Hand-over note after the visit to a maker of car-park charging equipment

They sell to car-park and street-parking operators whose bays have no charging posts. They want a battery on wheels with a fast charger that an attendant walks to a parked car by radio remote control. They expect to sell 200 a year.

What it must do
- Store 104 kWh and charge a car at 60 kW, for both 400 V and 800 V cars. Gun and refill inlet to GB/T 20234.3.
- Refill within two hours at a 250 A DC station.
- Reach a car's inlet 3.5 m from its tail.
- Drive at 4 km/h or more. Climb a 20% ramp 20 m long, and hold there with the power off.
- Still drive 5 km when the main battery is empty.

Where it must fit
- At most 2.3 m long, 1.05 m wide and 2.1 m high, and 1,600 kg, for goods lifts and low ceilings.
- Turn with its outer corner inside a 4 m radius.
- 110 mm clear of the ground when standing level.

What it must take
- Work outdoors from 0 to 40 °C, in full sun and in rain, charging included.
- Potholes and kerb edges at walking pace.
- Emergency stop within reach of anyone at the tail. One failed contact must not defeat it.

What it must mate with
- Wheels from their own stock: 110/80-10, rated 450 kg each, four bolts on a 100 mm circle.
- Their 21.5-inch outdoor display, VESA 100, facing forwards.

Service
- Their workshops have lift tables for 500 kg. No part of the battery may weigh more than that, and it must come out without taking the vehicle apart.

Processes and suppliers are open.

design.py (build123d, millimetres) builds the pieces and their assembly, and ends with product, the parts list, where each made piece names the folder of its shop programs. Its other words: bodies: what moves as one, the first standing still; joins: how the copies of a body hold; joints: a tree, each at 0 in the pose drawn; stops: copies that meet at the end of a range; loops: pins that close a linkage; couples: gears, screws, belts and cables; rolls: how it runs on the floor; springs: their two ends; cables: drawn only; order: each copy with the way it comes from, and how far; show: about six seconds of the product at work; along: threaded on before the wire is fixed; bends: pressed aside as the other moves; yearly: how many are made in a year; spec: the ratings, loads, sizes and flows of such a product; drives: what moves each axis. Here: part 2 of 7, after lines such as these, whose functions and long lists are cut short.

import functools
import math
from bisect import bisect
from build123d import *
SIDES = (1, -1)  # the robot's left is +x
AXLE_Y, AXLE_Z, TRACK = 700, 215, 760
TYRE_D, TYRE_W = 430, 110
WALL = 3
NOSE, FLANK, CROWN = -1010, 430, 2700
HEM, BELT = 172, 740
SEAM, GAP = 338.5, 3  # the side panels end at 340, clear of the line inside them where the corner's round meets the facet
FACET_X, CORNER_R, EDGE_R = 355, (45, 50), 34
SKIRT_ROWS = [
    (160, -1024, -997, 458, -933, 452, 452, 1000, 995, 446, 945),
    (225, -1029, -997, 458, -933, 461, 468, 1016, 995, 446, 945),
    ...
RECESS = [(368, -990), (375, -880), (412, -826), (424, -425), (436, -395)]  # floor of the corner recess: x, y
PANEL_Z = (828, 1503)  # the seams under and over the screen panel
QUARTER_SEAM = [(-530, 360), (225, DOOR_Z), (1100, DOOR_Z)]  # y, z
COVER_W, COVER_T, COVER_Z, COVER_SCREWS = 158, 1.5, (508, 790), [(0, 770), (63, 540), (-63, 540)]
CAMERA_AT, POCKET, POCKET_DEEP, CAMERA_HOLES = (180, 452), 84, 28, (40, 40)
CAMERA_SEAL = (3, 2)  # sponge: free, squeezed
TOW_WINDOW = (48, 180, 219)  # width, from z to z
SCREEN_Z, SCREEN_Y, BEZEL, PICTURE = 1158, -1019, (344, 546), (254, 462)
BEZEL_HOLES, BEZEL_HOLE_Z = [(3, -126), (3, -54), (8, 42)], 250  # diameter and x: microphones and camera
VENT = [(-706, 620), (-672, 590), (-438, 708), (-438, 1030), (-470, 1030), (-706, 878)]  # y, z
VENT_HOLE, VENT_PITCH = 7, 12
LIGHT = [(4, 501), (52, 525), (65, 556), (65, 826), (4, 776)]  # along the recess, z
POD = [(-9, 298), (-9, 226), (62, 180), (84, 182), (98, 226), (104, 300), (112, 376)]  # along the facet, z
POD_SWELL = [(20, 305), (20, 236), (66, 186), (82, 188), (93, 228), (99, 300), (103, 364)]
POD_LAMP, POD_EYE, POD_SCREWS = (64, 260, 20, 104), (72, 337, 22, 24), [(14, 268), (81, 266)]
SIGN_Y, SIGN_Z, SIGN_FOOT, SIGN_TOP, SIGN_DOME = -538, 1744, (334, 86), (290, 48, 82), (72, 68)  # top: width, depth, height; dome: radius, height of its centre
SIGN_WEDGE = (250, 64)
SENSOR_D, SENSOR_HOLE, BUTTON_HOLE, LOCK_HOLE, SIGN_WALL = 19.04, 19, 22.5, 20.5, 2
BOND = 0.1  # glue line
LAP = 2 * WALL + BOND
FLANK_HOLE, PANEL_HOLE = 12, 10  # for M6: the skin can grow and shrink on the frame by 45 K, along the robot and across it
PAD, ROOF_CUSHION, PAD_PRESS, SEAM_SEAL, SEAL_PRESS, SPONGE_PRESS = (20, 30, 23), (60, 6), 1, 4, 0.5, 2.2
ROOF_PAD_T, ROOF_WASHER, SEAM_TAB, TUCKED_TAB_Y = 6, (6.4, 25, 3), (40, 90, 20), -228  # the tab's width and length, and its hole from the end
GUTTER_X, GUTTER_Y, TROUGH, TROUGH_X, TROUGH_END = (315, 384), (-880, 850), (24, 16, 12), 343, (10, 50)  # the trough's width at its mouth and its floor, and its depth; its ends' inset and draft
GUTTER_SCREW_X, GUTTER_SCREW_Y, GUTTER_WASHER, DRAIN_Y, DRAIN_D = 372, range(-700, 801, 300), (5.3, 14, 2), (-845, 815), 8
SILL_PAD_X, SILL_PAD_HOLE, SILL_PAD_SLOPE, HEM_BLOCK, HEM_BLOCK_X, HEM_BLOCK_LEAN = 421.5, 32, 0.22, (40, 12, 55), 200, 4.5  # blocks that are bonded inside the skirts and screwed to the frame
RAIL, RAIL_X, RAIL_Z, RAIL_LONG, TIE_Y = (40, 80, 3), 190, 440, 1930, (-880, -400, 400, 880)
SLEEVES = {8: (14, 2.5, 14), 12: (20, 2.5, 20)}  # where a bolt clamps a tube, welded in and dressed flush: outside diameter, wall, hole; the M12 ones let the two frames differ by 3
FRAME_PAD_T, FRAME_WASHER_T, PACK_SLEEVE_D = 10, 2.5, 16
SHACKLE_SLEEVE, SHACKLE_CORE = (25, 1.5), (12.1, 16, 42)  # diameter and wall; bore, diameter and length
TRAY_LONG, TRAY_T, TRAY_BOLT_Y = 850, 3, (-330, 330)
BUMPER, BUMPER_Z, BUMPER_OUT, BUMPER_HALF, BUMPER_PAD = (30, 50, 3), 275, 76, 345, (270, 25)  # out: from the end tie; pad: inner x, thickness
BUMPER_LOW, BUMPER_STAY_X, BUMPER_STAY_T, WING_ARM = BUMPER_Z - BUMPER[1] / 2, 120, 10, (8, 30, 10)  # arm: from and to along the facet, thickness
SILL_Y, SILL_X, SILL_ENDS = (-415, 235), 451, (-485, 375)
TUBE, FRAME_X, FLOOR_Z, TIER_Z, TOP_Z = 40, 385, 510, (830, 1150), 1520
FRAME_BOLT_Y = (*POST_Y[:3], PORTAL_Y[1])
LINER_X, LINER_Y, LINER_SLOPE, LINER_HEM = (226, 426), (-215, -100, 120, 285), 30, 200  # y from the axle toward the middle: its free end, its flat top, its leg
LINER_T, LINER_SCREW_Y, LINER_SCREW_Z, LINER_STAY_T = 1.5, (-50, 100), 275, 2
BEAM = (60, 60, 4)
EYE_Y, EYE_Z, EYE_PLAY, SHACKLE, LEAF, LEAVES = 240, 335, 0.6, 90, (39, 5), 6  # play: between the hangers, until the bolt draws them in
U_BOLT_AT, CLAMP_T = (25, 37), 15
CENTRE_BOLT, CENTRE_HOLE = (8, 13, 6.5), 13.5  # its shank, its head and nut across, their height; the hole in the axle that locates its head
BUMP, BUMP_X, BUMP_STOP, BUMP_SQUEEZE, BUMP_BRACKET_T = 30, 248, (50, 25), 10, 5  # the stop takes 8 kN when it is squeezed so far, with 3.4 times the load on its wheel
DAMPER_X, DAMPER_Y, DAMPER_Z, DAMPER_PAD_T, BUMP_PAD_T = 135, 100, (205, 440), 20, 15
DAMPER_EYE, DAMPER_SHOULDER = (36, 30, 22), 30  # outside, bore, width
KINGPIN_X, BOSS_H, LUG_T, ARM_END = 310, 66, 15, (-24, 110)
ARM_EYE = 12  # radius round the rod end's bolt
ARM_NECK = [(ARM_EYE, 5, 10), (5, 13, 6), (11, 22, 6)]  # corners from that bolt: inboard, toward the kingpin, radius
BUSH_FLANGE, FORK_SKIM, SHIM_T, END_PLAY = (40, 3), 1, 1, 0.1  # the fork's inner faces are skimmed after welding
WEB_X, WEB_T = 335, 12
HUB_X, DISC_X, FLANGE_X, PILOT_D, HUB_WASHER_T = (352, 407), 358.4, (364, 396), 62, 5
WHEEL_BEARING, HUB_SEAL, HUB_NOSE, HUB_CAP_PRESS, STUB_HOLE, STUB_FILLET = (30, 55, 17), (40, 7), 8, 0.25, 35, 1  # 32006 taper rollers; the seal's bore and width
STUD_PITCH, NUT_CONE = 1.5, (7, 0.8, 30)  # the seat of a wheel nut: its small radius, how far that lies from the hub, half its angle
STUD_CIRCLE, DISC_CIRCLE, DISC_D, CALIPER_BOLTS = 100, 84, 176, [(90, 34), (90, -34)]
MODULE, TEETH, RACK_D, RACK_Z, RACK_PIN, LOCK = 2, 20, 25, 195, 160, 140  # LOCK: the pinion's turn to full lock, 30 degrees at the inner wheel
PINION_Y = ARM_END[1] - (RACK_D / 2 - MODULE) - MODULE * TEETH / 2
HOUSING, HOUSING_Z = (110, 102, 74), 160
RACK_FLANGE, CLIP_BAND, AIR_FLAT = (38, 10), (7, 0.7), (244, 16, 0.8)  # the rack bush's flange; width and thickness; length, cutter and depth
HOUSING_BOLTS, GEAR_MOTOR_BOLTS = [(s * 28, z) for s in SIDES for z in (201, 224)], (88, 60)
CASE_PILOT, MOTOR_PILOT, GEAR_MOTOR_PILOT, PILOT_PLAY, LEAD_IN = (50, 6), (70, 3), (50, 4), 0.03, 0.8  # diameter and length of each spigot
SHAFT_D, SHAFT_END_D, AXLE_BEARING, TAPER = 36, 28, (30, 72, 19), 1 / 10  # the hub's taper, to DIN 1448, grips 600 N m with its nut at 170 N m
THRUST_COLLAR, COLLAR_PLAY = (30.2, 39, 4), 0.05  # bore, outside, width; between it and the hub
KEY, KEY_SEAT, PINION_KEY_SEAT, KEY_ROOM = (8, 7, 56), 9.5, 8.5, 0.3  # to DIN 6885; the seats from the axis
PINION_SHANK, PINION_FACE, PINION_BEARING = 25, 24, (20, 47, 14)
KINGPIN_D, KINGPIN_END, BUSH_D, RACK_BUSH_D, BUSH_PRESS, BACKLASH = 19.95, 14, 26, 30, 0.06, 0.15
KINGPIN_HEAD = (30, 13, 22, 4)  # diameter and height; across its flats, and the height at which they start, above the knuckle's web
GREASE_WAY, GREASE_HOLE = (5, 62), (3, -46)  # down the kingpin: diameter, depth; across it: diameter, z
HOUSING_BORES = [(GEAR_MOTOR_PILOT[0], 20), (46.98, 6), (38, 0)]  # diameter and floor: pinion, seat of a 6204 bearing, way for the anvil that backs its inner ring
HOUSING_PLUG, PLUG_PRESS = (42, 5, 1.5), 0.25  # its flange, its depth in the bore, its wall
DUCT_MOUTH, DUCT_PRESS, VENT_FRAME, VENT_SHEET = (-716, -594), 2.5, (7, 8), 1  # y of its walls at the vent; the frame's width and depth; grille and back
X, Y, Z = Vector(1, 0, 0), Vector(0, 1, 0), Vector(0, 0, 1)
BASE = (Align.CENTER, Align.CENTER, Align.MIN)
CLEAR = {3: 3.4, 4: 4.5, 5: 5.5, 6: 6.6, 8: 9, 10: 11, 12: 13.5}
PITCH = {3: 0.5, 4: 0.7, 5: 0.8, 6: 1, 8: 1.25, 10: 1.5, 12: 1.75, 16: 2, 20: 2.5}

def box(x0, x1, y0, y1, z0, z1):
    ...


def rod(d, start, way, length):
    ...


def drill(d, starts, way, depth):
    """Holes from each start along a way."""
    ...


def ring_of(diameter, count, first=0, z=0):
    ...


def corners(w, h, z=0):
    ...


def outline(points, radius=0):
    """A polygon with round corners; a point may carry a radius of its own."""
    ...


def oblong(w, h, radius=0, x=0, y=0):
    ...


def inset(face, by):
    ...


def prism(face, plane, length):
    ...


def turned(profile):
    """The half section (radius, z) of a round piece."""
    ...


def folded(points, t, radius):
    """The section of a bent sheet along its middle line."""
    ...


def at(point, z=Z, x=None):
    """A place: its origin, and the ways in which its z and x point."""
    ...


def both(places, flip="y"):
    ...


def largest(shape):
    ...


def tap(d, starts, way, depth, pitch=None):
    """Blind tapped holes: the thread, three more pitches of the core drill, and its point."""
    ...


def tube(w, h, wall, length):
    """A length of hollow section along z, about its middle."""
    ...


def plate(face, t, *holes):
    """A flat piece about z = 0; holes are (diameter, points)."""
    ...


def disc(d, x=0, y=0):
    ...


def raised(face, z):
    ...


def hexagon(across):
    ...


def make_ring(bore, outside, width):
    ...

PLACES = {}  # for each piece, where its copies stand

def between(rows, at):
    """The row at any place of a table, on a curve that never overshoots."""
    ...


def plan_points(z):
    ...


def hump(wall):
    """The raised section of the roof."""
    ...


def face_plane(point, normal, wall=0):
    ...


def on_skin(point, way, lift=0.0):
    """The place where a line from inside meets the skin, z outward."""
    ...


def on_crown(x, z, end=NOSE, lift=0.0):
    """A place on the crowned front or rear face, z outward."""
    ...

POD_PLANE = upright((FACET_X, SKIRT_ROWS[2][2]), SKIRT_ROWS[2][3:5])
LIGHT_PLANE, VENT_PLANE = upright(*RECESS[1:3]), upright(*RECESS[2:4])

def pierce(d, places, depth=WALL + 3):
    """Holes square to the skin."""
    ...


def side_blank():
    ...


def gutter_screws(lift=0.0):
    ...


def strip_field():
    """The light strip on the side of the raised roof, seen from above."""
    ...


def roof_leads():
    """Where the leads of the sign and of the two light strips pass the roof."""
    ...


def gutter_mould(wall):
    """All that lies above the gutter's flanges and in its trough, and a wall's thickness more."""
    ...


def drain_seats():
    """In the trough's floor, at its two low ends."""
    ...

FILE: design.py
@functools.cache
def make_left_gutter():
    """Bonded under the roof's edge and screwed to the side panel, it keeps their seam flush and its width fixed, and leads what passes the seal to two drains."""
    with BuildPart() as gutter:
        add(gutter_mould(WALL) & box(*GUTTER_X, *GUTTER_Y, 0, 1900))
        add(gutter_mould(0), mode=Mode.SUBTRACT)
        pierce(CLEAR[5], gutter_screws(-WALL))
        pierce(DRAIN_D, drain_seats())
    return largest(gutter.part)


def make_right_gutter():
    return mirror(make_left_gutter(), Plane.YZ)


def make_gutter_nut():
    with BuildPart() as nut:
        revolve(turned([(2.5, 0), (10, 0), (10, 1.2), (4.5, 1.2), (4.5, 11), (0, 11), (0, 10), (2.5, 10)]))
    return nut.part


def make_drain_nipple():
    r = DRAIN_D / 2 - BOND
    with BuildPart() as nipple:
        revolve(turned([(r - 1, -22), (r, -22), (r, 0), (r + 1.6, 0), (r + 1.6, 0.8), (r - 1, 0.8)]))
    return nipple.part


def make_seam_seal():
    """Stuck to the side panel's edge and squeezed from 4 to 3, it keeps rain out of its seam with the nose, the screen panel and the roof."""
    rim = side_blank().faces().filter_by(Plane.YZ).sort_by(Axis.X)[0]
    with BuildPart() as seal:
        extrude(rim.moved(Location((-SEAM - GAP / 2 - SEAM_SEAL / 2, 0, 0))), amount=SEAM_SEAL, dir=X)
        add(box(-10, 10, 0, 1100, 0, PANEL_Z[1] + GAP), mode=Mode.SUBTRACT)
    return seal.part


def make_panel_pad():
    with BuildPart() as pad:
        Box(*PAD, align=BASE)
    return pad.part


def bumper_pad(end):
    """Fills the room between a bumper tube and the skin, across the seam of two panels."""
    row, sink, back = between(SKIRT_ROWS, BUMPER_Z), WALL - PAD_PRESS, end * (TIE_Y[-1] + BUMPER_OUT + BUMPER[0])
    (a, n), (b, m) = plan_points(BUMPER_Z)[:2] if end < 0 else plan_points(BUMPER_Z)[:-3:-1]
    crown = on_crown(BUMPER_PAD[0], 0, row[0 if end < 0 else 6], -sink).position
    middle = a + ((n + m).normalized() - n) * CORNER_R[0] - (n + m).normalized() * sink
    face = [crown, a - n * sink, middle] + [b - m * sink, b - m * sink - Z.cross(m) * 10] * (end > 0)
    with BuildPart() as pad:
        plate(outline([(crown.X, back), *[(p.X, p.Y) for p in face], (face[-1].X, back)]), BUMPER_PAD[1])
    return pad.part


def make_front_bumper_pad():
    return bumper_pad(-1)


def make_rear_bumper_pad():
    return bumper_pad(1)


def make_sill_pad():
    """From the face that is bonded to the quarter panel."""
    with BuildPart() as pad:
        plate(outline([(-50, 0), (-10 * SILL_PAD_SLOPE, 0), (10 * SILL_PAD_SLOPE, 20), (-50, 20)]), 20)
        drill(6, [(-SILL_PAD_HOLE, 0, 0)], Y, 20)
    return pad.part


def sill_seat(y):
    """On a sill bar, pushed out and turned until it lies against the quarter panel."""
    inside = [on_skin((0, y, z), (1, 0, 0), -WALL - BOND) for z in (HEM, HEM + 20)]
    normal = Plane(inside[1]).z_dir
    out = Vector(normal.X, normal.Y)
    return at((min(p.position.X - (p.position.Z - HEM - 10) * SILL_PAD_SLOPE for p in inside), y, HEM), out.cross(Z), out)


def hem_seat(end):
    """Under a bumper tube, on the inside of the nose (-1) or the tail (1) panel; z points out, y up."""
    skin = Plane(on_skin((HEM_BLOCK_X, 0, BUMPER_LOW - HEM_BLOCK[1] / 2), (0, end, 0), -WALL - 3 * BOND))
    out = Vector(skin.z_dir.X, skin.z_dir.Y)
    return at((skin.origin.X, skin.origin.Y, BUMPER_LOW - HEM_BLOCK[1] / 2), out, Z.cross(out))


def hem_screw(end):
    return hem_seat(end) * at((0, -HEM_BLOCK[1] / 2, 13 - HEM_BLOCK[2]), -Y)


def make_hem_block():
    wide, high, long = HEM_BLOCK
    with BuildPart() as block:
        add(box(-wide / 2, wide / 2, -high / 2, high / 2, -long, 2))
        split(bisect_by=Plane.XY.rotated((HEM_BLOCK_LEAN, 0, 0)), keep=Keep.BOTTOM)
        drill(CLEAR[6], [(0, -high, 13 - long)], Y, 2 * high)  # for M5: the skin grows by 0.7 here
    return block.part


def make_seam_tab():
    """Bonded inside the side panel, it reaches behind the quarter panel, whose screws then hold both."""
    wide, long, hole = SEAM_TAB
    with BuildPart() as tab:
        plate(oblong(wide, long, 5, 0, long / 2 - hole), WALL, (FLANK_HOLE, [(0, 0)]))
    return tab.part


def tucked_tab():
    """The tab half way down the slanted seam, which has no screw."""
    (y0, z0), (y1, z1) = QUARTER_SEAM[:2]
    skin = Plane(on_skin((0, TUCKED_TAB_Y, z0 + (TUCKED_TAB_Y - y0) * (z1 - z0) / (y1 - y0)), (1, 0, 0), WALL / 2 - LAP))
    return at(skin.origin, skin.z_dir, Vector(0, z0 - z1, y1 - y0).cross(skin.z_dir)) * Location((0, SEAM_TAB[2] - SEAM_TAB[1] / 2, 0))


@functools.cache
def make_left_roof_light():
    with BuildPart() as strip:
        add(hump(-BOND - 2) & prism(strip_field(), Plane.XY.offset(1650), 200))
        add(hump(-BOND), mode=Mode.SUBTRACT)
    return largest(strip.part)


def make_right_roof_light():
    return mirror(make_left_roof_light(), Plane.YZ)


def bezel_mould(wall):
    with BuildPart() as tray:
        extrude(oblong(BEZEL[0] - 2 * wall + 1, BEZEL[1] - 2 * wall + 1, 28 - wall).moved(Location((0, 0, -6))), amount=28 - wall, taper=5)
        fillet(tray.faces().sort_by(Axis.Z)[-1].edges(), 7 - wall)
    return tray.part


def make_screen_bezel():
    with BuildPart() as bezel:
        add(bezel_mould(0) & box(-300, 300, -300, 300, 0, 30))
        add(bezel_mould(WALL), mode=Mode.SUBTRACT)
        extrude(oblong(*PICTURE, 4), amount=30, mode=Mode.SUBTRACT)
        for d, x in BEZEL_HOLES:
            drill(d, [(x, BEZEL_HOLE_Z, 0)], Z, 30)
    return bezel.part


def sign_mould(wall):
    (w0, d0), (w1, d1, high), (radius, centre) = SIGN_FOOT, SIGN_TOP, SIGN_DOME
    lean = (d0 - d1) / 2 / high

    def level(z):
        return oblong(w0 - (w0 - w1) * z / high - 2.06 * wall, d0 - 2 * lean * z - 2.06 * wall).moved(Location((0, 0, z)))
    with BuildPart() as block:
        loft([level(-6), level(high - wall)])
        fillet([e for e in block.edges() if e.center().Z > 0], 7 - wall)
    with BuildPart() as dome:
        with BuildSketch(Plane.XZ):
            with Locations((0, centre)):
                Circle(radius - wall)
        extrude(amount=d0, both=True)
        for s in SIDES:
            split(bisect_by=face_plane((0, s * (d1 / 2 - 2), high), (0, s, 0.15), wall), keep=Keep.BOTTOM)
        fillet(dome.edges().filter_by(GeomType.LINE, reverse=True), 6 - wall)
        split(bisect_by=Plane.XY.offset(centre + 4), keep=Keep.TOP)
    return block.part + dome.part


def make_roof_sign():
    with BuildPart() as sign:
        add(sign_mould(0) & box(-200, 200, -60, 60, 0, 200))
        add(sign_mould(SIGN_WALL), mode=Mode.SUBTRACT)
    return largest(sign.part)


def make_sign_base():
    with BuildPart() as base:
        plate(oblong(SIGN_FOOT[0] - 1, SIGN_FOOT[1] - 1, 6), WALL, (8, [(0, 0)]))
    return base.part


def sign_wedge():
    """The section (y, z) of the wedge that levels the sign on the roof."""
    roof, half = Plane(roof_leads()[0]), SIGN_WEDGE[1] / 2
    under = [(y, round(roof.origin.Z + BOND - SIGN_Z - y * roof.z_dir.Y / roof.z_dir.Z, 2)) for y in (-half, half)]
    return [*under, (half, -WALL), (-half, -WALL)]


def make_sign_foot():
    with BuildPart() as foot:
        extrude(Plane.YZ * outline(sign_wedge()), amount=SIGN_WEDGE[0] / 2, both=True)
        drill(8, [(0, 0, 0)], -Z, 20)
    return foot.part


def make_louvre_cover():
    with BuildPart() as cover:
        add(rod(2 * (CROWN + BOND + COVER_T), (0, NOSE + CROWN, COVER_Z[0]), Z, COVER_Z[1] - COVER_Z[0]))
        add(rod(2 * (CROWN + BOND), (0, NOSE + CROWN, 0), Z, 1000), mode=Mode.SUBTRACT)
        add(box(-COVER_W / 2, COVER_W / 2, NOSE - 10, NOSE + 10, 0, 1000), mode=Mode.INTERSECT)
        pierce(CLEAR[6], [on_crown(*p) for p in COVER_SCREWS])
    return cover.part


def vent_points():
    """The flank's window as it lies in the floor of the recess."""
    return [((y - RECESS[2][1]) / VENT_PLANE.x_dir.Y, z) for y, z in VENT]


def vent_rim():
    """The grille's outline, which overlaps the window."""
    return [tuple(e @ 0)[:2] for e in outline(vent_points()).outer_wire().offset_2d(VENT_FRAME[0], Kind.INTERSECTION).order_edges()]


def vent_holes():
    field, rise = inset(outline(vent_points()), VENT_HOLE / 2 + 1), VENT_PITCH * 0.866
    grid = [(120 + VENT_PITCH * (i + j % 2 / 2), 590 + rise * j) for j in range(44) for i in range(24)]
    return [p for p in grid if field.is_inside((*p, 0))]


def make_vent_grille():
    holes = [Wire.make_circle(VENT_HOLE / 2, Plane((*p, 0))) for p in vent_holes()]
    with BuildPart() as grille:
        extrude(Face(outline(vent_rim()).outer_wire(), holes), amount=0.5, both=True)
    return grille.part


def make_light_rim():
    with BuildPart() as rim:
        extrude(outline(LIGHT, 6), amount=2.5, both=True)
        extrude(inset(outline(LIGHT, 6), 4.8), amount=2.5, both=True, mode=Mode.SUBTRACT)
    return rim.part


def make_light_lens():
    with BuildPart() as lens:
        extrude(inset(outline(LIGHT, 6), 4.8 + BOND), amount=3, both=True)
    return lens.part


@functools.cache
def make_left_lamp_pod():
    with BuildPart() as pod:
        extrude(outline(POD, 8), amount=4)
        loft([inset(outline(POD_SWELL, 10), by).moved(Location((0, 0, z))) for by, z in ((0, 4), (3, 8))])
        for s, z, w, h in (POD_LAMP, POD_EYE):
            extrude(oblong(w + 0.6, h + 0.6, 4, s, z).moved(Location((0, 0, 1.5))), amount=8, mode=Mode.SUBTRACT)
            drill(8, [(s, z, 0)], Z, 2)
        drill(9.5, [(*p, 4) for p in POD_SCREWS], Z, 5)
        drill(CLEAR[4], [(*p, 0) for p in POD_SCREWS], Z, 5)
    return pod.part


def make_right_lamp_pod():
    return mirror(make_left_lamp_pod(), Plane.YZ)


def make_camera_pocket():
    """A cup that is bonded behind the nose panel; z points out of the robot."""
    crown = Solid.make_cylinder(CROWN - WALL - BOND, 200, Plane((-CAMERA_AT[0], -100, -CROWN), z_dir=Y))
    with BuildPart() as cup:
        extrude(oblong(POCKET + 5, POCKET + 5, 7), amount=-POCKET_DEEP - WALL)
        extrude(oblong(POCKET + 22, POCKET + 12, 8), amount=-16)
        extrude(oblong(POCKET, POCKET, 5), amount=-POCKET_DEEP, mode=Mode.SUBTRACT)
        drill(8, [(0, 0, 0)], -Z, POCKET_DEEP + WALL)
        drill(CLEAR[4], corners(*CAMERA_HOLES), -Z, POCKET_DEEP + WALL)
        add(crown, mode=Mode.INTERSECT)
    return cup.part


def make_camera_seal():
    with BuildPart() as seal:
        plate(oblong(68, 68, 12), CAMERA_SEAL[0], (12, [(0, 0)]), (CLEAR[4], corners(*CAMERA_HOLES)))
    return seal.part


# ================================================================ ladder frame
RAIL_LOW, RAIL_TOP, RAIL_IN, RAIL_OUT = RAIL_Z - RAIL[1] / 2, RAIL_Z + RAIL[1] / 2, RAIL_X - RAIL[0] / 2, RAIL_X + RAIL[0] / 2
BEAM_LOW, BEAM_TOP = AXLE_Z - BEAM[1] / 2, AXLE_Z + BEAM[1] / 2
SPRING_TOP, TRAY_Z, BUMP_SEAT = BEAM_TOP + LEAVES * LEAF[1], HEM + TRAY_T, BEAM_TOP + BUMP - BUMP_SQUEEZE + BUMP_STOP[1]
LINER_LEG_SCREWS = [(x, LINER_SCREW_Z) for x in (FRAME_X, sum(LINER_X) - FRAME_X)]
SPRINGS = [(s, e) for e in (-1, 1) for s in SIDES]  # side and end: front left, front right, rear left, rear right
# units in the belly tray: middle, size, spacing of the M6 holes underneath, four each but two for the fuse box
BELLY = {"Drive battery": ((0, -20), (300, 330, 200), (260, 280)), "Traction controller": ((-40, 278), (220, 170, 70), (190, 140)),
         "Steering controller": ((-95, -295), (120, 110, 40), (96, 80)), "Brake unit": ((80, -290), (130, 150, 110), (100, 120)), "Fuse box": ((140, 275), (110, 120, 60), (86, 0))}
CORD_GRIPS = {"Front cord grip": ((-97.5, -394), (9, 6)), "Rear cord grip": ((2.5, 410), (6, 6))}  # middle, and the two leads that go on to the axle


def unit_holes(table, z):
    return [Vector(*middle, z) + p for middle, size, holes in table.values() for p in dict.fromkeys(tuple(c) for c in corners(*holes))]


def make_rail():
    with BuildPart() as rail:
        tube(*RAIL, RAIL_LONG)
        drill(SLEEVES[12][2], [(0, -50, y) for y in FRAME_BOLT_Y], Y, 100)
        drill(SHACKLE_SLEEVE[0], [(-30, RAIL_Z - EYE_Z - SHACKLE, e * (AXLE_Y + EYE_Y)) for e in SIDES], X, 60)
    return rail.part


def make_rail_tie():
    with BuildPart() as tie:
        tube(*RAIL, 2 * RAIL_IN)
    return tie.part


def make_spring_hanger():
    with BuildPart() as hanger:
        plate(outline([(-22, -20, 18), (22, -20, 18), (30, 65), (30, 125), (-30, 125), (-30, 65)], 5), 5, (12.5, [(0, 0)]))
    return hanger.part


def make_shackle():
    with BuildPart() as shackle:
        plate(oblong(36, SHACKLE + 36, 17, 0, SHACKLE / 2), 5, (12.5, [(0, 0), (0, SHACKLE)]))
    return shackle.part


def make_shackle_sleeve():
    return make_ring(SHACKLE_SLEEVE[0] - 2 * SHACKLE_SLEEVE[1], SHACKLE_SLEEVE[0], RAIL[0])


def make_shackle_bush():
    """The bolt clamps the shackles on the steel core, and the rubber round it twists."""
    return make_ring(SHACKLE_CORE[1], SHACKLE_SLEEVE[0] - 2 * SHACKLE_SLEEVE[1] + 0.6, RAIL[0])


def make_tapped_pad(t, side=40):
    with BuildPart() as pad:
        plate(oblong(side, side), t, (10, [(0, 0)]))
    return pad.part


def make_frame_pad():
    with BuildPart() as pad:
        plate(oblong(RAIL[0], 50, 4), FRAME_PAD_T, (SLEEVES[12][0] - 2 * SLEEVES[12][1], [(0, 0)]))
    return pad.part


def make_bump_bracket():
    """Two of them hold a bump stop out from the rail, close to the wheel."""
    near, far = BUMP_X - BUMP_STOP[0] / 2, BUMP_X + BUMP_STOP[0] / 2
    with BuildPart() as bracket:
        plate(outline([(near, BUMP_SEAT, 0), (far, BUMP_SEAT, 0), (far, RAIL_LOW, 20), (near + 10, RAIL_TOP - 8, 8), (RAIL_OUT, RAIL_TOP - 8, 0), (RAIL_OUT, RAIL_LOW, 0), (near, RAIL_LOW - 40, 20)]), BUMP_BRACKET_T)
    return bracket.part


def make_liner_stay():
    """Holds the leg of a wheel liner."""
    (outer, z), (inner, _) = LINER_LEG_SCREWS
    with BuildPart() as stay:
        plate(outline([(RAIL_OUT, RAIL_TOP - 8, 0), (RAIL_OUT, RAIL_LOW + 4, 0), (RAIL_OUT + 10, RAIL_LOW + 4, 3), (inner - 20, z - 20), (outer + 20, z - 20), (outer + 20, z + 20), (RAIL_OUT + 30, RAIL_TOP - 8)], 8),
              LINER_STAY_T, (3.8, LINER_LEG_SCREWS))
    return stay.part


def on_end_tie(*foot):
    """The outline of a plate that straddles an end tie and backs the bumper tube."""
    slot = RAIL[0] / 2 + 0.2
    return outline([(slot, 0, 0), (slot, 70, 0), (55, 70, 5), (BUMPER_OUT, -90, 10), *foot, (-55, 0, 30), (-55, 70, 5), (-slot, 70, 0), (-slot, 0, 0)])


def make_tow_eye():
    drop, reach = RAIL_LOW - sum(TOW_WINDOW[1:]) / 2, 116
    with BuildPart() as eye:
        plate(on_end_tie((BUMPER_OUT, 26 - drop, 10), (reach, 26 - drop, 18), (reach, -26 - drop, 18), (10, -26 - drop, 20)), 12, (26, [(reach - 26, -drop)]))
    return eye.part


def make_bumper_stay():
    low = BUMPER_LOW - RAIL_LOW
    with BuildPart() as stay:
        plate(on_end_tie((BUMPER_OUT, low, 3), (BUMPER_OUT - 35, low, 15)), BUMPER_STAY_T)
    return stay.part


def make_bumper_tube():
    """Serves both ends: the holes for the nose's hem blocks are in one wall, those for the tail's in the other."""
    with BuildPart() as bumper:
        tube(*BUMPER, 2 * BUMPER_HALF)
        for e, place in zip((-1, 1), PLACES["Bumper tube"]):
            drill(5, [(place.inverse() * seat).position for seat in both([hem_screw(e)])], -Y * e, BUMPER[1] / 2)
    return bumper.part


def make_wing_arm():
    """On the end of the front bumper tube: the inner screw of the lamp pod holds the side panel's corner to it."""
    first, last, t = WING_ARM
    a, b, c, seat = [POD_PLANE.from_local_coords((s, 0, -WALL - BOND - back)) for s, back in ((first, 0), (last, 0), (last, 24), (POD_SCREWS[0][0], 0))]
    back, front = TIE_Y[0] - BUMPER_OUT, TIE_Y[0] - BUMPER_OUT - BUMPER[0]
    with BuildPart() as arm:
        plate(outline([(BUMPER_HALF, back), (BUMPER_HALF, front), (a.X - 3, front), (a.X, a.Y), (b.X, b.Y, 3), (c.X, c.Y, 6)]), t)
        tap(4, [seat], -POD_PLANE.z_dir, 11)
    return arm.part


def make_belly_tray():
    half, high = RAIL_X + (RAIL[0] + TRAY_T) / 2, RAIL_LOW - 2 - HEM
    with BuildPart() as tray:
        extrude(Plane.XZ * folded([(-half, high), (-half, TRAY_T / 2), (half, TRAY_T / 2), (half, high)], TRAY_T, 4), amount=TRAY_LONG / 2, both=True)
        drill(CLEAR[6], unit_holes(BELLY, 0) + [(*p, 0) for p, _ in CORD_GRIPS.values()], Z, TRAY_T)
        drill(CLEAR[10], [(-2 * half, y, RAIL_LOW - 20 - HEM) for y in TRAY_BOLT_Y], X, 4 * half)
    return tray.part


def cord_grip(name):
    with BuildPart() as grip:
        extrude(oblong(44, 16, 3), amount=30)
        for x, d in zip((-12.5, 12.5), CORD_GRIPS[name][1]):
            drill(d, [(x, -8, 18)], Y, 16)
        drill(6, [(0, 0, 0)], Z, 14)
    return grip.part


def make_front_cord_grip():
    return cord_grip("Front cord grip")


def make_rear_cord_grip():
    return cord_grip("Rear cord grip")


def make_sill_bar():
    with BuildPart() as bar:
        Box(20, 20, 2 * SILL_X)
        for s in SIDES:
            tap(6, [(0, 0, s * SILL_X)], -s * Z, 15)
        drill(8, [(0, -10, s * SILL_PAD_X) for s in SIDES], Y, 20)
    return bar.part


def make_sill_strip():
    with BuildPart() as strip:
        plate(oblong(SILL_ENDS[1] - SILL_ENDS[0], 19, 4, sum(SILL_ENDS) / 2), 4, (CLEAR[6], [(y, 0) for y in SILL_Y]))
    return strip.part


CHEEKS, SHACKLE_CHEEKS = [[RAIL_X + k * (gap + 5) / 2 for k in SIDES] for gap in (RAIL[0], SHACKLE_CORE[2])]
SHACKLE_SEATS = [at((s * RAIL_IN, e * (AXLE_Y + EYE_Y), EYE_Z + SHACKLE), X * s) for s, e in SPRINGS]
PLACES |= {name: [Location((*p, TRAY_Z))] for name, (p, _) in CORD_GRIPS.items()}
PLACES |= {
    "Rail": [at((s * RAIL_X, 0, RAIL_Z), Y, X) for s in SIDES],
    "Rail sleeve": [Location((s * RAIL_X, y, RAIL_LOW)) for y in FRAME_BOLT_Y for s in SIDES],
    "Shackle sleeve": SHACKLE_SEATS, "Shackle bush": SHACKLE_SEATS, "Shackle core": [seat * Location((0, 0, (RAIL[0] - SHACKLE_CORE[2]) / 2)) for seat in SHACKLE_SEATS],
    "Rail tie": [at((0, y, RAIL_Z), X, Y) for y in TIE_Y],
    "Spring hanger": [at((s * x, e * (AXLE_Y - EYE_Y), EYE_Z), X, Y) for s, e in SPRINGS for x in CHEEKS],
    "Shackle": [at((s * x, e * (AXLE_Y + EYE_Y), EYE_Z), X, Y) for s, e in SPRINGS for x in SHACKLE_CHEEKS],
    "Damper pad": [at((s * (RAIL_IN - DAMPER_PAD_T / 2), e * (AXLE_Y + DAMPER_Y), z), X, Y) for z in DAMPER_Z for s, e in SPRINGS],
    "Bump pad": [at((s * BUMP_X, e * AXLE_Y, BUMP_SEAT + BUMP_PAD_T / 2), Z, X) for s, e in SPRINGS],
    "Bump bracket": [at((0, e * AXLE_Y + k * (BUMP_STOP[0] + BUMP_BRACKET_T) / 2, 0), -Y * s, X * s) for s in SIDES for e in (-1, 1) for k in SIDES],
    "Liner stay": [at((0, e * (AXLE_Y - LINER_Y[3] - (LINER_T + LINER_STAY_T) / 2), 0), -Y * s, X * s) for s in SIDES for e in (-1, 1)],
    "Frame pad": [Location((s * RAIL_X, y, RAIL_TOP + FRAME_PAD_T / 2)) for y in FRAME_BOLT_Y for s in SIDES],
    "Bumper stay": [at((s * BUMPER_STAY_X, e * TIE_Y[-1], RAIL_LOW), X * e, Y * e) for s, e in SPRINGS], "Wing arm": both([Location((0, 0, POD_SCREWS[0][1]))], "z"),
    "Tow eye": [at((0, y, RAIL_LOW), X * math.copysign(1, y), Y * math.copysign(1, y)) for y in (TIE_Y[0], TIE_Y[-1])],
    "Bumper tube": [at((0, e * (TIE_Y[-1] + BUMPER_OUT + BUMPER[0] / 2), BUMPER_Z), -X * e, Y) for e in (-1, 1)],
    "Tray pad": [at((s * (RAIL_X + (RAIL[0] - DAMPER_PAD_T) / 2), y, RAIL_LOW - 20), X, Y) for y in TRAY_BOLT_Y for s in SIDES],
    "Belly tray": [Location((0, 0, HEM))], "Tray bolt": [at((s * (RAIL_X + RAIL[0] / 2 + TRAY_T), y, RAIL_LOW - 20), X * s) for y in TRAY_BOLT_Y for s in SIDES],
    "Sill bar": [at((0, y, HEM - 10), X, Y) for y in SILL_Y],
    "Sill strip": [at((s * (SILL_X + 2), 0, HEM - 10), X, Y) for s in SIDES],
    "Sill screw": [at((s * (SILL_X + 4), y, HEM - 10), X * s) for s in SIDES for y in SILL_Y]}


# ================================================================ suspension
def make_leaf_spring():
    """Six leaves on a centre bolt, with a rubber bush in each eye; z = 0 is the seat, and the shackle is at +y."""
    width, t = LEAF
    rise, top = EYE_Z - BEAM_TOP, LEAVES * t
    sweep_r = ((EYE_Y - 55) ** 2 + (rise - 15 - top) ** 2) / (2 * (rise - 15 - top))

    def edge(radius, reach, s):
        turn = math.asin((reach - 55) / sweep_r)
        return [(s * (55 + radius * math.sin(a)), top + sweep_r - radius * math.cos(a)) for a in (0, turn / 2, turn)]
    with BuildPart() as spring:
        with BuildSketch(Plane.YZ):
            Rectangle(110, top, align=(Align.CENTER, Align.MIN))
            for s in SIDES:
                for k in range(LEAVES):
                    over, under = [edge(sweep_r + j * t, EYE_Y - 29 * k, s) for j in (k, k + 1)]
                    add(Face(Wire([Edge.make_three_point_arc(*over), Edge.make_line(over[2], under[2]), Edge.make_three_point_arc(*under[::-1]), Edge.make_line(under[0], over[0])][::s])))
                with Locations((s * EYE_Y, rise)):
                    Circle(21)
        extrude(amount=width / 2, both=True)
        for s, half in ((1, SHACKLE_CORE[2] / 2 - 0.05), (-1, (RAIL[0] - EYE_PLAY) / 2)):  # the steel cores that the bolts clamp
            add(rod(20, (-half, s * EYE_Y, rise), X, 2 * half))
            drill(12.2, [(-half, s * EYE_Y, rise)], X, 2 * half)
        drill(CENTRE_BOLT[0], [(0, 0, 0)], Z, top)
    return spring.part


def make_centre_bolt():
    """Comes with the spring. Its round head lies in the axle, and its nut in the spring cap."""
    (d, across, high), top = CENTRE_BOLT, LEAVES * LEAF[1]
    with BuildPart() as bolt:
        revolve(turned([(0, -high), (across / 2 - LEAD_IN, -high), (across / 2, LEAD_IN - high), (across / 2, 0), (d / 2, 0), (d / 2, top + high + 2), (0, top + high + 2)]))
        extrude(raised(hexagon(across), top), amount=high)
    return bolt.part


def make_spring_cap():
    with BuildPart() as cap:
        plate(oblong(30, 100, 4), 6, (CENTRE_HOLE + 2, [(0, 0)]))
    return cap.part


def make_clamp_plate():
    with BuildPart() as clamp:
        plate(outline([(-44, -54), (44, -54), (44, 54), (-10, DAMPER_Y + 26), (-44, DAMPER_Y + 26)], 8), CLAMP_T, (CLEAR[10], corners(2 * U_BOLT_AT[0], 2 * U_BOLT_AT[1])))
    return clamp.part


U_BOLT_LONG = SPRING_TOP + 6 - BEAM_LOW + CLAMP_T + 16


def make_u_bolt():
    with BuildPart() as bolt:
        with BuildLine(Plane.XZ) as path:
            FilletPolyline((-U_BOLT_AT[0], -U_BOLT_LONG), (-U_BOLT_AT[0], 5), (U_BOLT_AT[0], 5), (U_BOLT_AT[0], -U_BOLT_LONG), radius=10)
        sweep(raised(disc(10, -U_BOLT_AT[0]), -U_BOLT_LONG), path.line)
    return bolt.part


def make_bump_stop():
    r, high = BUMP_STOP[0] / 2, BUMP_STOP[1]
    with BuildPart() as stop:
        revolve(turned([(0, -12), (5, -12), (5, 0), (r, 0), (r, 3), (r - 1, high, 3), (0, high)]))
    return stop.part

def damper_eye():
    outside, bore, wide = DAMPER_EYE
    add(rod(outside, (-wide / 2, 0, 0), X, wide))
    drill(bore, [(-wide / 2, 0, 0)], X, wide)


def make_damper_bush():
    """Rubber on a steel core: it lets the eye tilt 8 degrees as the axle rolls."""
    r, half, core = DAMPER_EYE[1] / 2, DAMPER_EYE[2] / 2, DAMPER_SHOULDER / 2 - 0.1
    side = [(6.05, core), (8, core), (8, half + 2.5), (r + 2, half + 2.5), (r + 2, half), (r, half)]
    with BuildPart() as bush:
        revolve(turned(side + [(a, -z) for a, z in side[::-1]]))
    return bush.part


def make_damper_tube():
    with BuildPart() as tube_:
        revolve(turned([(0, 12), (8, 12), (11, 23), (17, 29), (17, 140), (6.05, 140), (6.05, 132), (14, 132), (14, 31), (0, 31)]))
        damper_eye()
    return tube_.part


def make_damper_rod():
    with BuildPart() as rod_:
        revolve(turned([(0, -12), (0, -158), (13.95, -158), (13.95, -148), (6, -148), (6, -12)]))
        damper_eye()
    return rod_.part


EYE_BOLTS = [(s, cheeks, e * (AXLE_Y + y), z) for cheeks, y, z in ((CHEEKS, -EYE_Y, EYE_Z), (SHACKLE_CHEEKS, EYE_Y, EYE_Z), (SHACKLE_CHEEKS, EYE_Y, EYE_Z + SHACKLE)) for s, e in SPRINGS]
PLACES |= {
    **{name: [at((s * RAIL_X, e * AXLE_Y, BEAM_TOP), Z, X * e) for s, e in SPRINGS] for name in ("Leaf spring", "Centre bolt")},
    "Spring cap": [Location((s * RAIL_X, e * AXLE_Y, SPRING_TOP + 3)) for s, e in SPRINGS],
    "Clamp plate": [at((s * RAIL_X, e * AXLE_Y, BEAM_LOW - CLAMP_T / 2), Z * s * e, X * s) for s, e in SPRINGS],
    "U-bolt": [Location((s * RAIL_X, e * AXLE_Y + k * U_BOLT_AT[1], SPRING_TOP + 6)) for s, e in SPRINGS for k in SIDES],
    "U-bolt nut": [at(Vector(s * RAIL_X, e * AXLE_Y, BEAM_LOW - CLAMP_T) + p, -Z) for s, e in SPRINGS for p in corners(2 * U_BOLT_AT[0], 2 * U_BOLT_AT[1])],
    "Eye bolt": [at((s * (cheeks[0] + 2.5), y, z), X * s) for s, cheeks, y, z in EYE_BOLTS],
    "Eye nut": [at((s * (cheeks[1] - 2.5), y, z), -X * s) for s, cheeks, y, z in EYE_BOLTS],
    "Bump stop": [at((s * BUMP_X, e * AXLE_Y, BUMP_SEAT), -Z) for s, e in SPRINGS],
    "Damper bush": [at((s * DAMPER_X, e * (AXLE_Y + DAMPER_Y), z), X) for s, e in SPRINGS for z in DAMPER_Z],
    "Damper tube": [Location((s * DAMPER_X, e * (AXLE_Y + DAMPER_Y), DAMPER_Z[0])) for s, e in SPRINGS],
    "Damper rod": [Location((s * DAMPER_X, e * (AXLE_Y + DAMPER_Y), DAMPER_Z[1])) for s, e in SPRINGS],
    "Damper screw": [at((s * (RAIL_IN - DAMPER_PAD_T), e * (AXLE_Y + DAMPER_Y), z), -X * s) for z in DAMPER_Z for s, e in SPRINGS]}


# ================================================================ wheels
def on_axle(x, spots=((0, 0),), which=range(4), way=1):
    """Places on the axles, x out from the middle: z points outward, x toward the nearer end of the robot."""
    return [at((s * x, e * AXLE_Y, AXLE_Z), X * s, Y * e) * at((*tuple(p)[:2], 0), Z * way, X) for s, e in [SPRINGS[k] for k in which] for p in spots]


def make_tyre():
    half, r = TYRE_W / 2, TYRE_D / 2
    outer = [(137, 44), (141, 49), (166, half), (190, 52), (206, 42), (213, 23)]
    inner = [(127, 34), (143, 40), (166, half - 8), (188, 43), (200, 28)]

    def wall(points, crown):
        return Edge.make_spline([*points, (crown, 0), *[(a, -b) for a, b in points[::-1]]])
    beads = [e for s in SIDES for e in Wire.make_polygon([(127, s * 34), (127, s * 42), (137, s * 44)], close=False).edges()]
    with BuildPart() as tyre:
        revolve(Plane.XZ * Face(Wire([wall(outer, r), wall(inner, r - 12), *beads])))
        for z in (-22, -8, 8, 22):
            revolve(Plane.XZ * oblong(12, 3.5, 0, r + 0.5, z), mode=Mode.SUBTRACT)
        add([Rotation(0, 0, 10 * k + 2.5 * s) * box(r - 15, r + 5, -3, 3, s * 29, s * 60) for k in range(36) for s in SIDES], mode=Mode.SUBTRACT)
    return tyre.part


def nut_cone(high):
    """The radius of the 60 degree cone that wheel nut and rim share."""
    return NUT_CONE[0] + high * math.tan(math.radians(NUT_CONE[2]))


def make_wheel_nut():
    with BuildPart() as nut:
        revolve(turned([(6, 0), (NUT_CONE[0], 0), (nut_cone(7), 7), (nut_cone(7), 15), (9, 16), (6, 16)]))
        extrude(hexagon(19), amount=16, mode=Mode.INTERSECT)
    return nut.part


def make_rim():
    seat = FLANGE_X[1] - TRACK / 2
    side = [(114, 18), (127, 24), (127, 42), (137, 44), (137, 48, 1.5), (131, 48, 2), (124, 45, 2), (123, 27, 2), (111, 21, 2)]
    with BuildPart() as rim:
        revolve(turned(side + [(p[0], -p[1], *p[2:]) for p in side[::-1]]))
        revolve(turned([(PILOT_D / 2 + 0.2, seat), (66, seat, 6), (80, seat + 13, 8), (90, seat + 13, 8), (108, seat - 2), (112, seat - 2), (112, seat + 1), (91, seat + 17, 10), (79, seat + 17, 10),
                        (64, seat + 4, 4), (38, seat + 4, 2), (35, seat + 9), (PILOT_D / 2 + 0.2, seat + 9)]))
        add([Solid.make_cone(14, 12, 3, Plane(p)) for p in ring_of(STUD_CIRCLE, 4, 0, seat + 3)])
        drill(2 * NUT_CONE[0], ring_of(STUD_CIRCLE, 4), Z, 40)
        add([Solid.make_cone(NUT_CONE[0], nut_cone(6), 6, Plane(p)) for p in ring_of(STUD_CIRCLE, 4, 0, seat + NUT_CONE[1])], mode=Mode.SUBTRACT)
        drill(13, ring_of(199, 8, 22.5), Z, 40)
    return rim.part


HUB_LONG, HUB_BORE = HUB_X[1] - HUB_X[0], WHEEL_BEARING[1] / 2 - 0.015


def hub_holes():
    tap(12, ring_of(STUD_CIRCLE, 4, 0, FLANGE_X[1] - HUB_X[0]), -Z, 20, STUD_PITCH)
    tap(8, ring_of(DISC_CIRCLE, 4, 45, FLANGE_X[0] - HUB_X[0]), Z, 17)


def hub_outside(start):
    a, b, end, r = FLANGE_X[0] - HUB_X[0], FLANGE_X[1] - HUB_X[0], HUB_LONG + HUB_NOSE, PILOT_D / 2
    return [(r - 1, start), (r, start + 1), (r, a), (61, a), (62, a + 1), (62, b - 1), (61, b), (r, b), (r, end - 1), (r - 1, end), (HUB_BORE + 0.5, end), (HUB_BORE, end - 0.5)]


def make_front_hub():
    inner, outer = HUB_SEAL[1] + WHEEL_BEARING[2], HUB_LONG - WHEEL_BEARING[2]
    with BuildPart() as hub:
        revolve(turned([*hub_outside(0), (HUB_BORE, outer), (24, outer), (24, inner), (HUB_BORE, inner), (HUB_BORE, 0.5), (HUB_BORE + 0.5, 0)]))  # seats for two 32006 cups, the seal and the cap
        hub_holes()
    return hub.part


def make_bearing_cone():
    """With its rollers, from its back face."""
    r, wide = WHEEL_BEARING[0] / 2, WHEEL_BEARING[2]
    with BuildPart() as cone:
        revolve(turned([(r, 0, STUB_FILLET + 0.2), (22, 0), (22, 3), (25, 3), (22, 15), (19, 15), (19, wide), (r, wide)]))
    return cone.part


def make_bearing_cup():
    r, wide = WHEEL_BEARING[1] / 2, WHEEL_BEARING[2]
    with BuildPart() as cup:
        revolve(turned([(24.8, 4), (r, 4), (r, wide, 1), (21.55, wide)]))
    return cup.part


def make_hub_seal():
    r, (bore, wide) = WHEEL_BEARING[1] / 2, HUB_SEAL
    with BuildPart() as seal:
        revolve(turned([(bore / 2 + 1, 0), (r, 0), (r, wide), (r - 1.5, wide), (r - 1.5, 2), (bore / 2 + 2.5, 2), (bore / 2 + 2.5, 6), (bore / 2, 6), (bore / 2, 4)]))
    return seal.part


def make_hub_cap():
    r = (WHEEL_BEARING[1] + HUB_CAP_PRESS) / 2
    with BuildPart() as cap:
        revolve(turned([(r - 1, -6), (r - 0.5, -6), (r, -5), (r, 0), (r + 2, 0), (r + 2, 1.5), (r - 1, 1.5), (r - 3, 23, 8), (0, 23), (0, 22), (r - 4, 22, 7), (r - 2, 0.5), (r - 1, 0.5)]))
    return cap.part


def on_taper(x):
    """The radius of the half shaft's taper, which starts at its bearing."""
    return AXLE_BEARING[0] / 2 - (x - WEB_X) * TAPER / 2


def make_rear_hub():
    face = WEB_X + THRUST_COLLAR[2] + COLLAR_PLAY
    nose, small, large = face - HUB_X[0], on_taper(HUB_X[1]), on_taper(face + 1)
    with BuildPart() as hub:
        revolve(turned([(20, nose), (20, nose + 1), (25, nose + 4), (25, 4), *hub_outside(4), (HUB_BORE, HUB_LONG), (small, HUB_LONG), (large, nose + 1), (large + 0.5, nose)]))
        add(box(0, KEY_SEAT + KEY[1] + KEY_ROOM, -KEY[0] / 2, KEY[0] / 2, nose, HUB_LONG), mode=Mode.SUBTRACT)  # keyway to DIN 6885
        hub_holes()
    return hub.part


def make_hub_washer():
    return make_ring(16.5, 40, HUB_WASHER_T)


def make_wheel_stud():
    with BuildPart() as stud:
        add(rod(12, (0, 0, 0), -Z, 40))
    return stud.part


def make_brake_disc():
    with BuildPart() as rotor:
        plate(disc(DISC_D), FLANGE_X[0] - DISC_X, (PILOT_D + 0.4, [(0, 0)]), (CLEAR[8], ring_of(DISC_CIRCLE, 4, 45)), (7, ring_of(154, 12)))
    return rotor.part


def make_caliper():
    near, far = DISC_X - WEB_X - WEB_T - 0.3, FLANGE_X[0] - WEB_X - WEB_T + 0.3
    with BuildPart() as caliper:
        extrude(oblong(44, 88, 10, 84), amount=30)
        add(rod(36, (84, 0, 30), Z, 14))
        add(rod(212, (0, 0, 0), Z, 50), mode=Mode.INTERSECT)
        drill(130, [(0, 0, 0)], Z, 50)
        drill(DISC_D + 4, [(0, 0, near)], Z, far - near)
        drill(8, [(*p, 0) for p in CALIPER_BOLTS], Z, 22)
        add(rod(10, (84, 0, 0), -Z, 18))  # hose union
    return caliper.part


def caliper_carrier(root):
    """A plate with two ears for the caliper, and a gap between them for its hose."""
    x, y = CALIPER_BOLTS[0]
    half = [(-root[0], root[1], root[2]), (40, root[1], 20), (x + 13, y + 13, 11), (x + 13, y - 13, 11), (64, y - 13, 10)]
    return outline(half + [(a, -b, r) for a, b, r in half[::-1]])


PLACES |= {
    "Tyre": on_axle(TRACK / 2), "Rim": on_axle(TRACK / 2),
    "Front hub": on_axle(HUB_X[0], which=(0, 1)), "Rear hub": on_axle(HUB_X[0], which=(2, 3)),
    "Brake disc": on_axle((DISC_X + FLANGE_X[0]) / 2), "Disc screw": on_axle(DISC_X, ring_of(DISC_CIRCLE, 4, 45), way=-1),
    "Wheel stud": on_axle(FLANGE_X[1] + 21, ring_of(STUD_CIRCLE, 4)), "Wheel nut": on_axle(FLANGE_X[1] + NUT_CONE[1], ring_of(STUD_CIRCLE, 4)),
    "Caliper": on_axle(WEB_X + WEB_T), "Caliper bolt": on_axle(WEB_X, CALIPER_BOLTS, way=-1),
    "Hub washer": on_axle(HUB_X[1]), "Hub nut": on_axle(HUB_X[1] + HUB_WASHER_T), "Hub cap": on_axle(HUB_X[1] + HUB_NOSE), "Hub seal": on_axle(HUB_X[0], which=(0, 1))}
PLACES["Wheel bearing inner"] = PLACES["Wheel bearing outer"] = on_axle(HUB_X[0] + HUB_SEAL[1], which=(0, 1)) + on_axle(HUB_X[1], which=(0, 1), way=-1)
PLACES["Axle bearing inner"] = PLACES["Axle bearing outer"] = on_axle(WEB_X - AXLE_BEARING[2], which=(2, 3))


# ================================================================ front axle and steering
BOSS_LOW, BEAM_HALF = AXLE_Z - BOSS_H / 2, KINGPIN_X - 35
FORK_LOW = BOSS_LOW - BUSH_FLANGE[1] - SHIM_T
ARM_TOP, LUG_LOW = FORK_LOW + FORK_SKIM, BOSS_LOW + BOSS_H + BUSH_FLANGE[1] + END_PLAY - FORK_SKIM
RACK_Y, ROD_Z, ARM_X = ARM_END[1] - AXLE_Y, ARM_TOP + 7, KINGPIN_X + ARM_END[0]
PINION_AT, HOUSING_TOP = Vector(0, PINION_Y - AXLE_Y, 0), HOUSING_Z + HOUSING[2]
HOUSING_MOUTHS = [(HOUSING_BORES[0][0], HOUSING[2]), (HOUSING_BORES[1][0], HOUSING_BORES[0][1])]
PINION_TEETH_Z, PINION_KEY_Z = RACK_Z - HOUSING_Z - PINION_FACE / 2, HOUSING[2] + KEY[2] / 2  # from the housing's underside


def threaded_end(z, way=1, d=16, length=26):
    """The half section of a threaded end with its relief, from the shoulder at z."""
    r, relief = d / 2, 1.5 * PITCH[d]
    return [(a, z + way * b) for a, b in ((r - 0.75 * PITCH[d], 0), (r - 0.75 * PITCH[d], relief), (r, relief), (r, length - 1.2), (r - 1.2, length), (0, length))]


def make_front_beam():
    with BuildPart() as beam:
        tube(*BEAM, 2 * BEAM_HALF)
        drill(CENTRE_HOLE, [(0, 40, s * RAIL_X) for s in SIDES], -Y, 20)
        drill(SLEEVES[8][2], [(-40, z - AXLE_Z, x) for x, z in HOUSING_BOLTS], X, 80)
    return beam.part


def make_kingpin_boss():
    back = BEAM_HALF - KINGPIN_X
    with BuildPart() as block:
        extrude(outline([(back, -31, 2), (22, -20, 20), (22, 20, 20), (back, 31, 2)]), amount=BOSS_H)
        drill(BUSH_D, [(0, 0, 0)], Z, BOSS_H)
    return block.part


def make_flanged_bush(bore, outside, length, flange, thick):
    with BuildPart() as bush:
        revolve(turned([(bore / 2 + 0.5, -thick), (flange / 2, -thick), (flange / 2, 0), (outside / 2, 0), (outside / 2, length - 1), (outside / 2 - 0.5, length), (bore / 2, length), (bore / 2, 0.5 - thick)]))
    return bush.part


def make_kingpin_bush():
    return make_flanged_bush(KINGPIN_D + 0.1, BUSH_D + BUSH_PRESS, 26, *BUSH_FLANGE)  # pressing it in takes up half of the play


def make_rack_bush():
    return make_flanged_bush(RACK_D + 0.12, RACK_BUSH_D + BUSH_PRESS, 25, *RACK_FLANGE)


KINGPIN_TOP, KINGPIN_FOOT = LUG_LOW + LUG_T - FORK_SKIM, ARM_TOP - LUG_T + FORK_SKIM


def kingpin_blank():
    """The nut clamps the steering arm against the shoulder and the head stands clear, so the fork isn't pinched."""
    shoulder, end, r, step = FORK_LOW - KINGPIN_TOP, KINGPIN_FOOT + 1 - KINGPIN_TOP, KINGPIN_D / 2, KINGPIN_END / 2 - 0.015
    head, top = KINGPIN_HEAD[0] / 2, KINGPIN_HEAD[1]
    with BuildPart() as pin:
        revolve(turned([(0, top), (head - 1, top), (head, top - 1), (head, 0.5), (r, 0.5), (r, shoulder + 0.5), (r - 0.5, shoulder), (step, shoulder), (step, end + 0.5), (step - 0.5, end), *threaded_end(end, -1, 12, 22)]))
    return pin.part


def make_kingpin():
    """A 22 mm spanner holds it by its flats while the nut is turned."""
    head, top, across, start = KINGPIN_HEAD
    with BuildPart() as pin:
        add(kingpin_blank())
        add([box(s * across / 2, s * head, -head, head, start, top) for s in SIDES], mode=Mode.SUBTRACT)
        r, floor = GREASE_WAY[0] / 2, top - GREASE_WAY[1]
        revolve(turned([(0, top), (3, top), (3, top - 8), (r, top - 8), (r, floor), (0, floor - 0.6 * r)]), mode=Mode.SUBTRACT)
        drill(GREASE_HOLE[0], [(0, 0, GREASE_HOLE[1])], X, KINGPIN_D)
    return pin.part


def make_grease_nipple():
    with BuildPart() as nipple:
        revolve(turned([(0, -5.5), (3, -5.5), (3, 3), (2, 5), (3.25, 8), (2, 10), (0, 10)]))
        extrude(hexagon(7), amount=3)
    return nipple.part


def make_knuckle_web():
    with BuildPart() as web:
        plate(caliper_carrier((36, 52, 6)), WEB_T, (STUB_HOLE, [(0, 0)]), (CLEAR[8], CALIPER_BOLTS))
    return web.part


SKIM_FIELD = (BUSH_FLANGE[0] / 2 + 1, 36, 10)  # how far toward the web and toward the rear, and the cutter's radius


def skim_fork():
    """Both faces round the kingpin, from the fork's open side: the inner one bears on the bush, the outer one is square to the pin."""
    x, y, r = SKIM_FIELD
    with BuildSketch(Plane.YZ.offset(x)) as passes:
        with Locations([(0, s * (LUG_T / 2 - FORK_SKIM + r)) for s in SIDES]):
            SlotCenterToCenter(2 * y, 2 * r)
    extrude(passes.sketch, amount=-KINGPIN_X, mode=Mode.SUBTRACT)


def make_knuckle_lug():
    face = WEB_X - KINGPIN_X
    with BuildPart() as lug:
        plate(outline([(face, -30, 0), (face, 30, 0), (-24, 22, 20), (-24, -22, 20)]), LUG_T, (20, [(0, 0)]))
        skim_fork()
    return lug.part


def make_steering_arm():
    """The rod end's shank is thicker than its ball is wide, and swings round the eye into the neck."""
    face, (x, y) = WEB_X - KINGPIN_X, ARM_END
    eye = [(x + s * ARM_EYE, y + ARM_EYE, ARM_EYE) for s in (1, -1)]
    neck = [(x - inboard, y - along, r) for inboard, along, r in ARM_NECK]
    with BuildPart() as arm:
        plate(outline([(face, -30, 0), (face, 30, 0), (12, 36, 10), *eye, *neck, (-24, -22, 20)]), LUG_T, (KINGPIN_END, [(0, 0)]), (10, [ARM_END]))
        skim_fork()
    return arm.part


def make_stub_axle():
    """Welded to the web on both sides, at the back in its chamfer; the seal runs on its collar."""
    seat, end = HUB_X[0] + HUB_SEAL[1] - WEB_X, HUB_X[1] - WEB_X - 1.5
    foot, collar, r = STUB_HOLE / 2 - 0.1, HUB_SEAL[0] / 2, WHEEL_BEARING[0] / 2 - 0.01
    with BuildPart() as stub:
        revolve(turned([(0, 0), (foot - 4, 0), (foot, 4), (foot, WEB_T), (collar, WEB_T), (collar, seat - 1), (collar - 0.5, seat), (r, seat, STUB_FILLET), (r, end - 0.7), (r - 0.7, end), *threaded_end(end, length=29)]))
    return stub.part


def make_bearing_spacer():
    """Faced to suit its pair of bearings, for 0.05 of end play with the nut at 70 N m."""
    return make_ring(WHEEL_BEARING[0] + 0.3, 37, HUB_LONG - HUB_SEAL[1] - 2 * WHEEL_BEARING[2])


def make_steering_housing():
    """About the pinion's axis, from its underside."""
    wide, deep, high = HOUSING
    front = BEAM[0] / 2 - PINION_Y
    with BuildPart() as housing:
        add(box(-wide / 2, wide / 2, front, front + deep, 0, high))
        for d, floor in HOUSING_BORES:
            drill(d, [(0, 0, floor)], Z, high)
        add([Solid.make_cone(d / 2, d / 2 + LEAD_IN, LEAD_IN, Plane.XY.offset(mouth - LEAD_IN)) for d, mouth in HOUSING_MOUTHS], mode=Mode.SUBTRACT)
        chamfer(housing.edges().filter_by(GeomType.CIRCLE).sort_by(Axis.Z)[0], LEAD_IN)
        drill(RACK_BUSH_D, [(-wide / 2, ARM_END[1] - PINION_Y, RACK_Z - HOUSING_Z)], X, wide)
        tap(6, corners(*GEAR_MOTOR_BOLTS, high), -Z, 14)
        tap(8, [(x, front, z - HOUSING_Z) for x, z in HOUSING_BOLTS], Y, 17)
    return housing.part


def make_housing_plug():
    """Shuts the anvil's way once the pinion is pressed in."""
    flange, deep, wall = HOUSING_PLUG
    r = (HOUSING_BORES[2][0] + PLUG_PRESS) / 2
    with BuildPart() as plug:
        revolve(turned([(0, -wall), (flange / 2, -wall), (flange / 2, 0), (r, 0), (r, deep - LEAD_IN), (r - LEAD_IN, deep), (r - wall, deep), (r - wall, 0), (0, 0)]))
    return plug.part


def tooth_gaps(module, teeth, pressure, root, tip, thinner):
    """The gaps between involute teeth, the first of which stands at 0; root and tip are radii."""
    pitch_r, alpha = module * teeth / 2, math.radians(pressure)
    base = pitch_r * math.cos(alpha)

    def flank(r):
        a = math.acos(min(base / r, 1))
        return (math.pi * module / 2 - thinner) / (2 * pitch_r) + math.tan(alpha) - alpha - (math.tan(a) - a)
    foot = max(base, root)
    radii = [root] * (root < base) + [foot + (tip + 0.3 - foot) * k / 5 for k in range(6)]
    a, b = [[Vector(r, 0).rotate(Axis.Z, math.degrees(first + s * flank(r))) for r in radii] for first, s in ((0, 1), (2 * math.pi / teeth, -1))]
    gap = Face(Wire([Edge.make_spline(a[-6:]), Edge.make_line(a[-1], b[-1]), Edge.make_spline(b[-6:][::-1]), *Wire.make_polygon([*b[-6::-1], *a[:-5]], close=False).edges()]))
    return [gap.rotate(Axis.Z, 360 * k / teeth) for k in range(teeth)]


def keyseat(seat, z):
    """To DIN 6885, in a shaft along z."""
    with BuildSketch(Plane.YZ.offset(seat)) as slot:
        with Locations((0, z)):
            SlotOverall(KEY[2], KEY[0], rotation=90)
    extrude(slot.sketch, amount=KEY[1], mode=Mode.SUBTRACT)
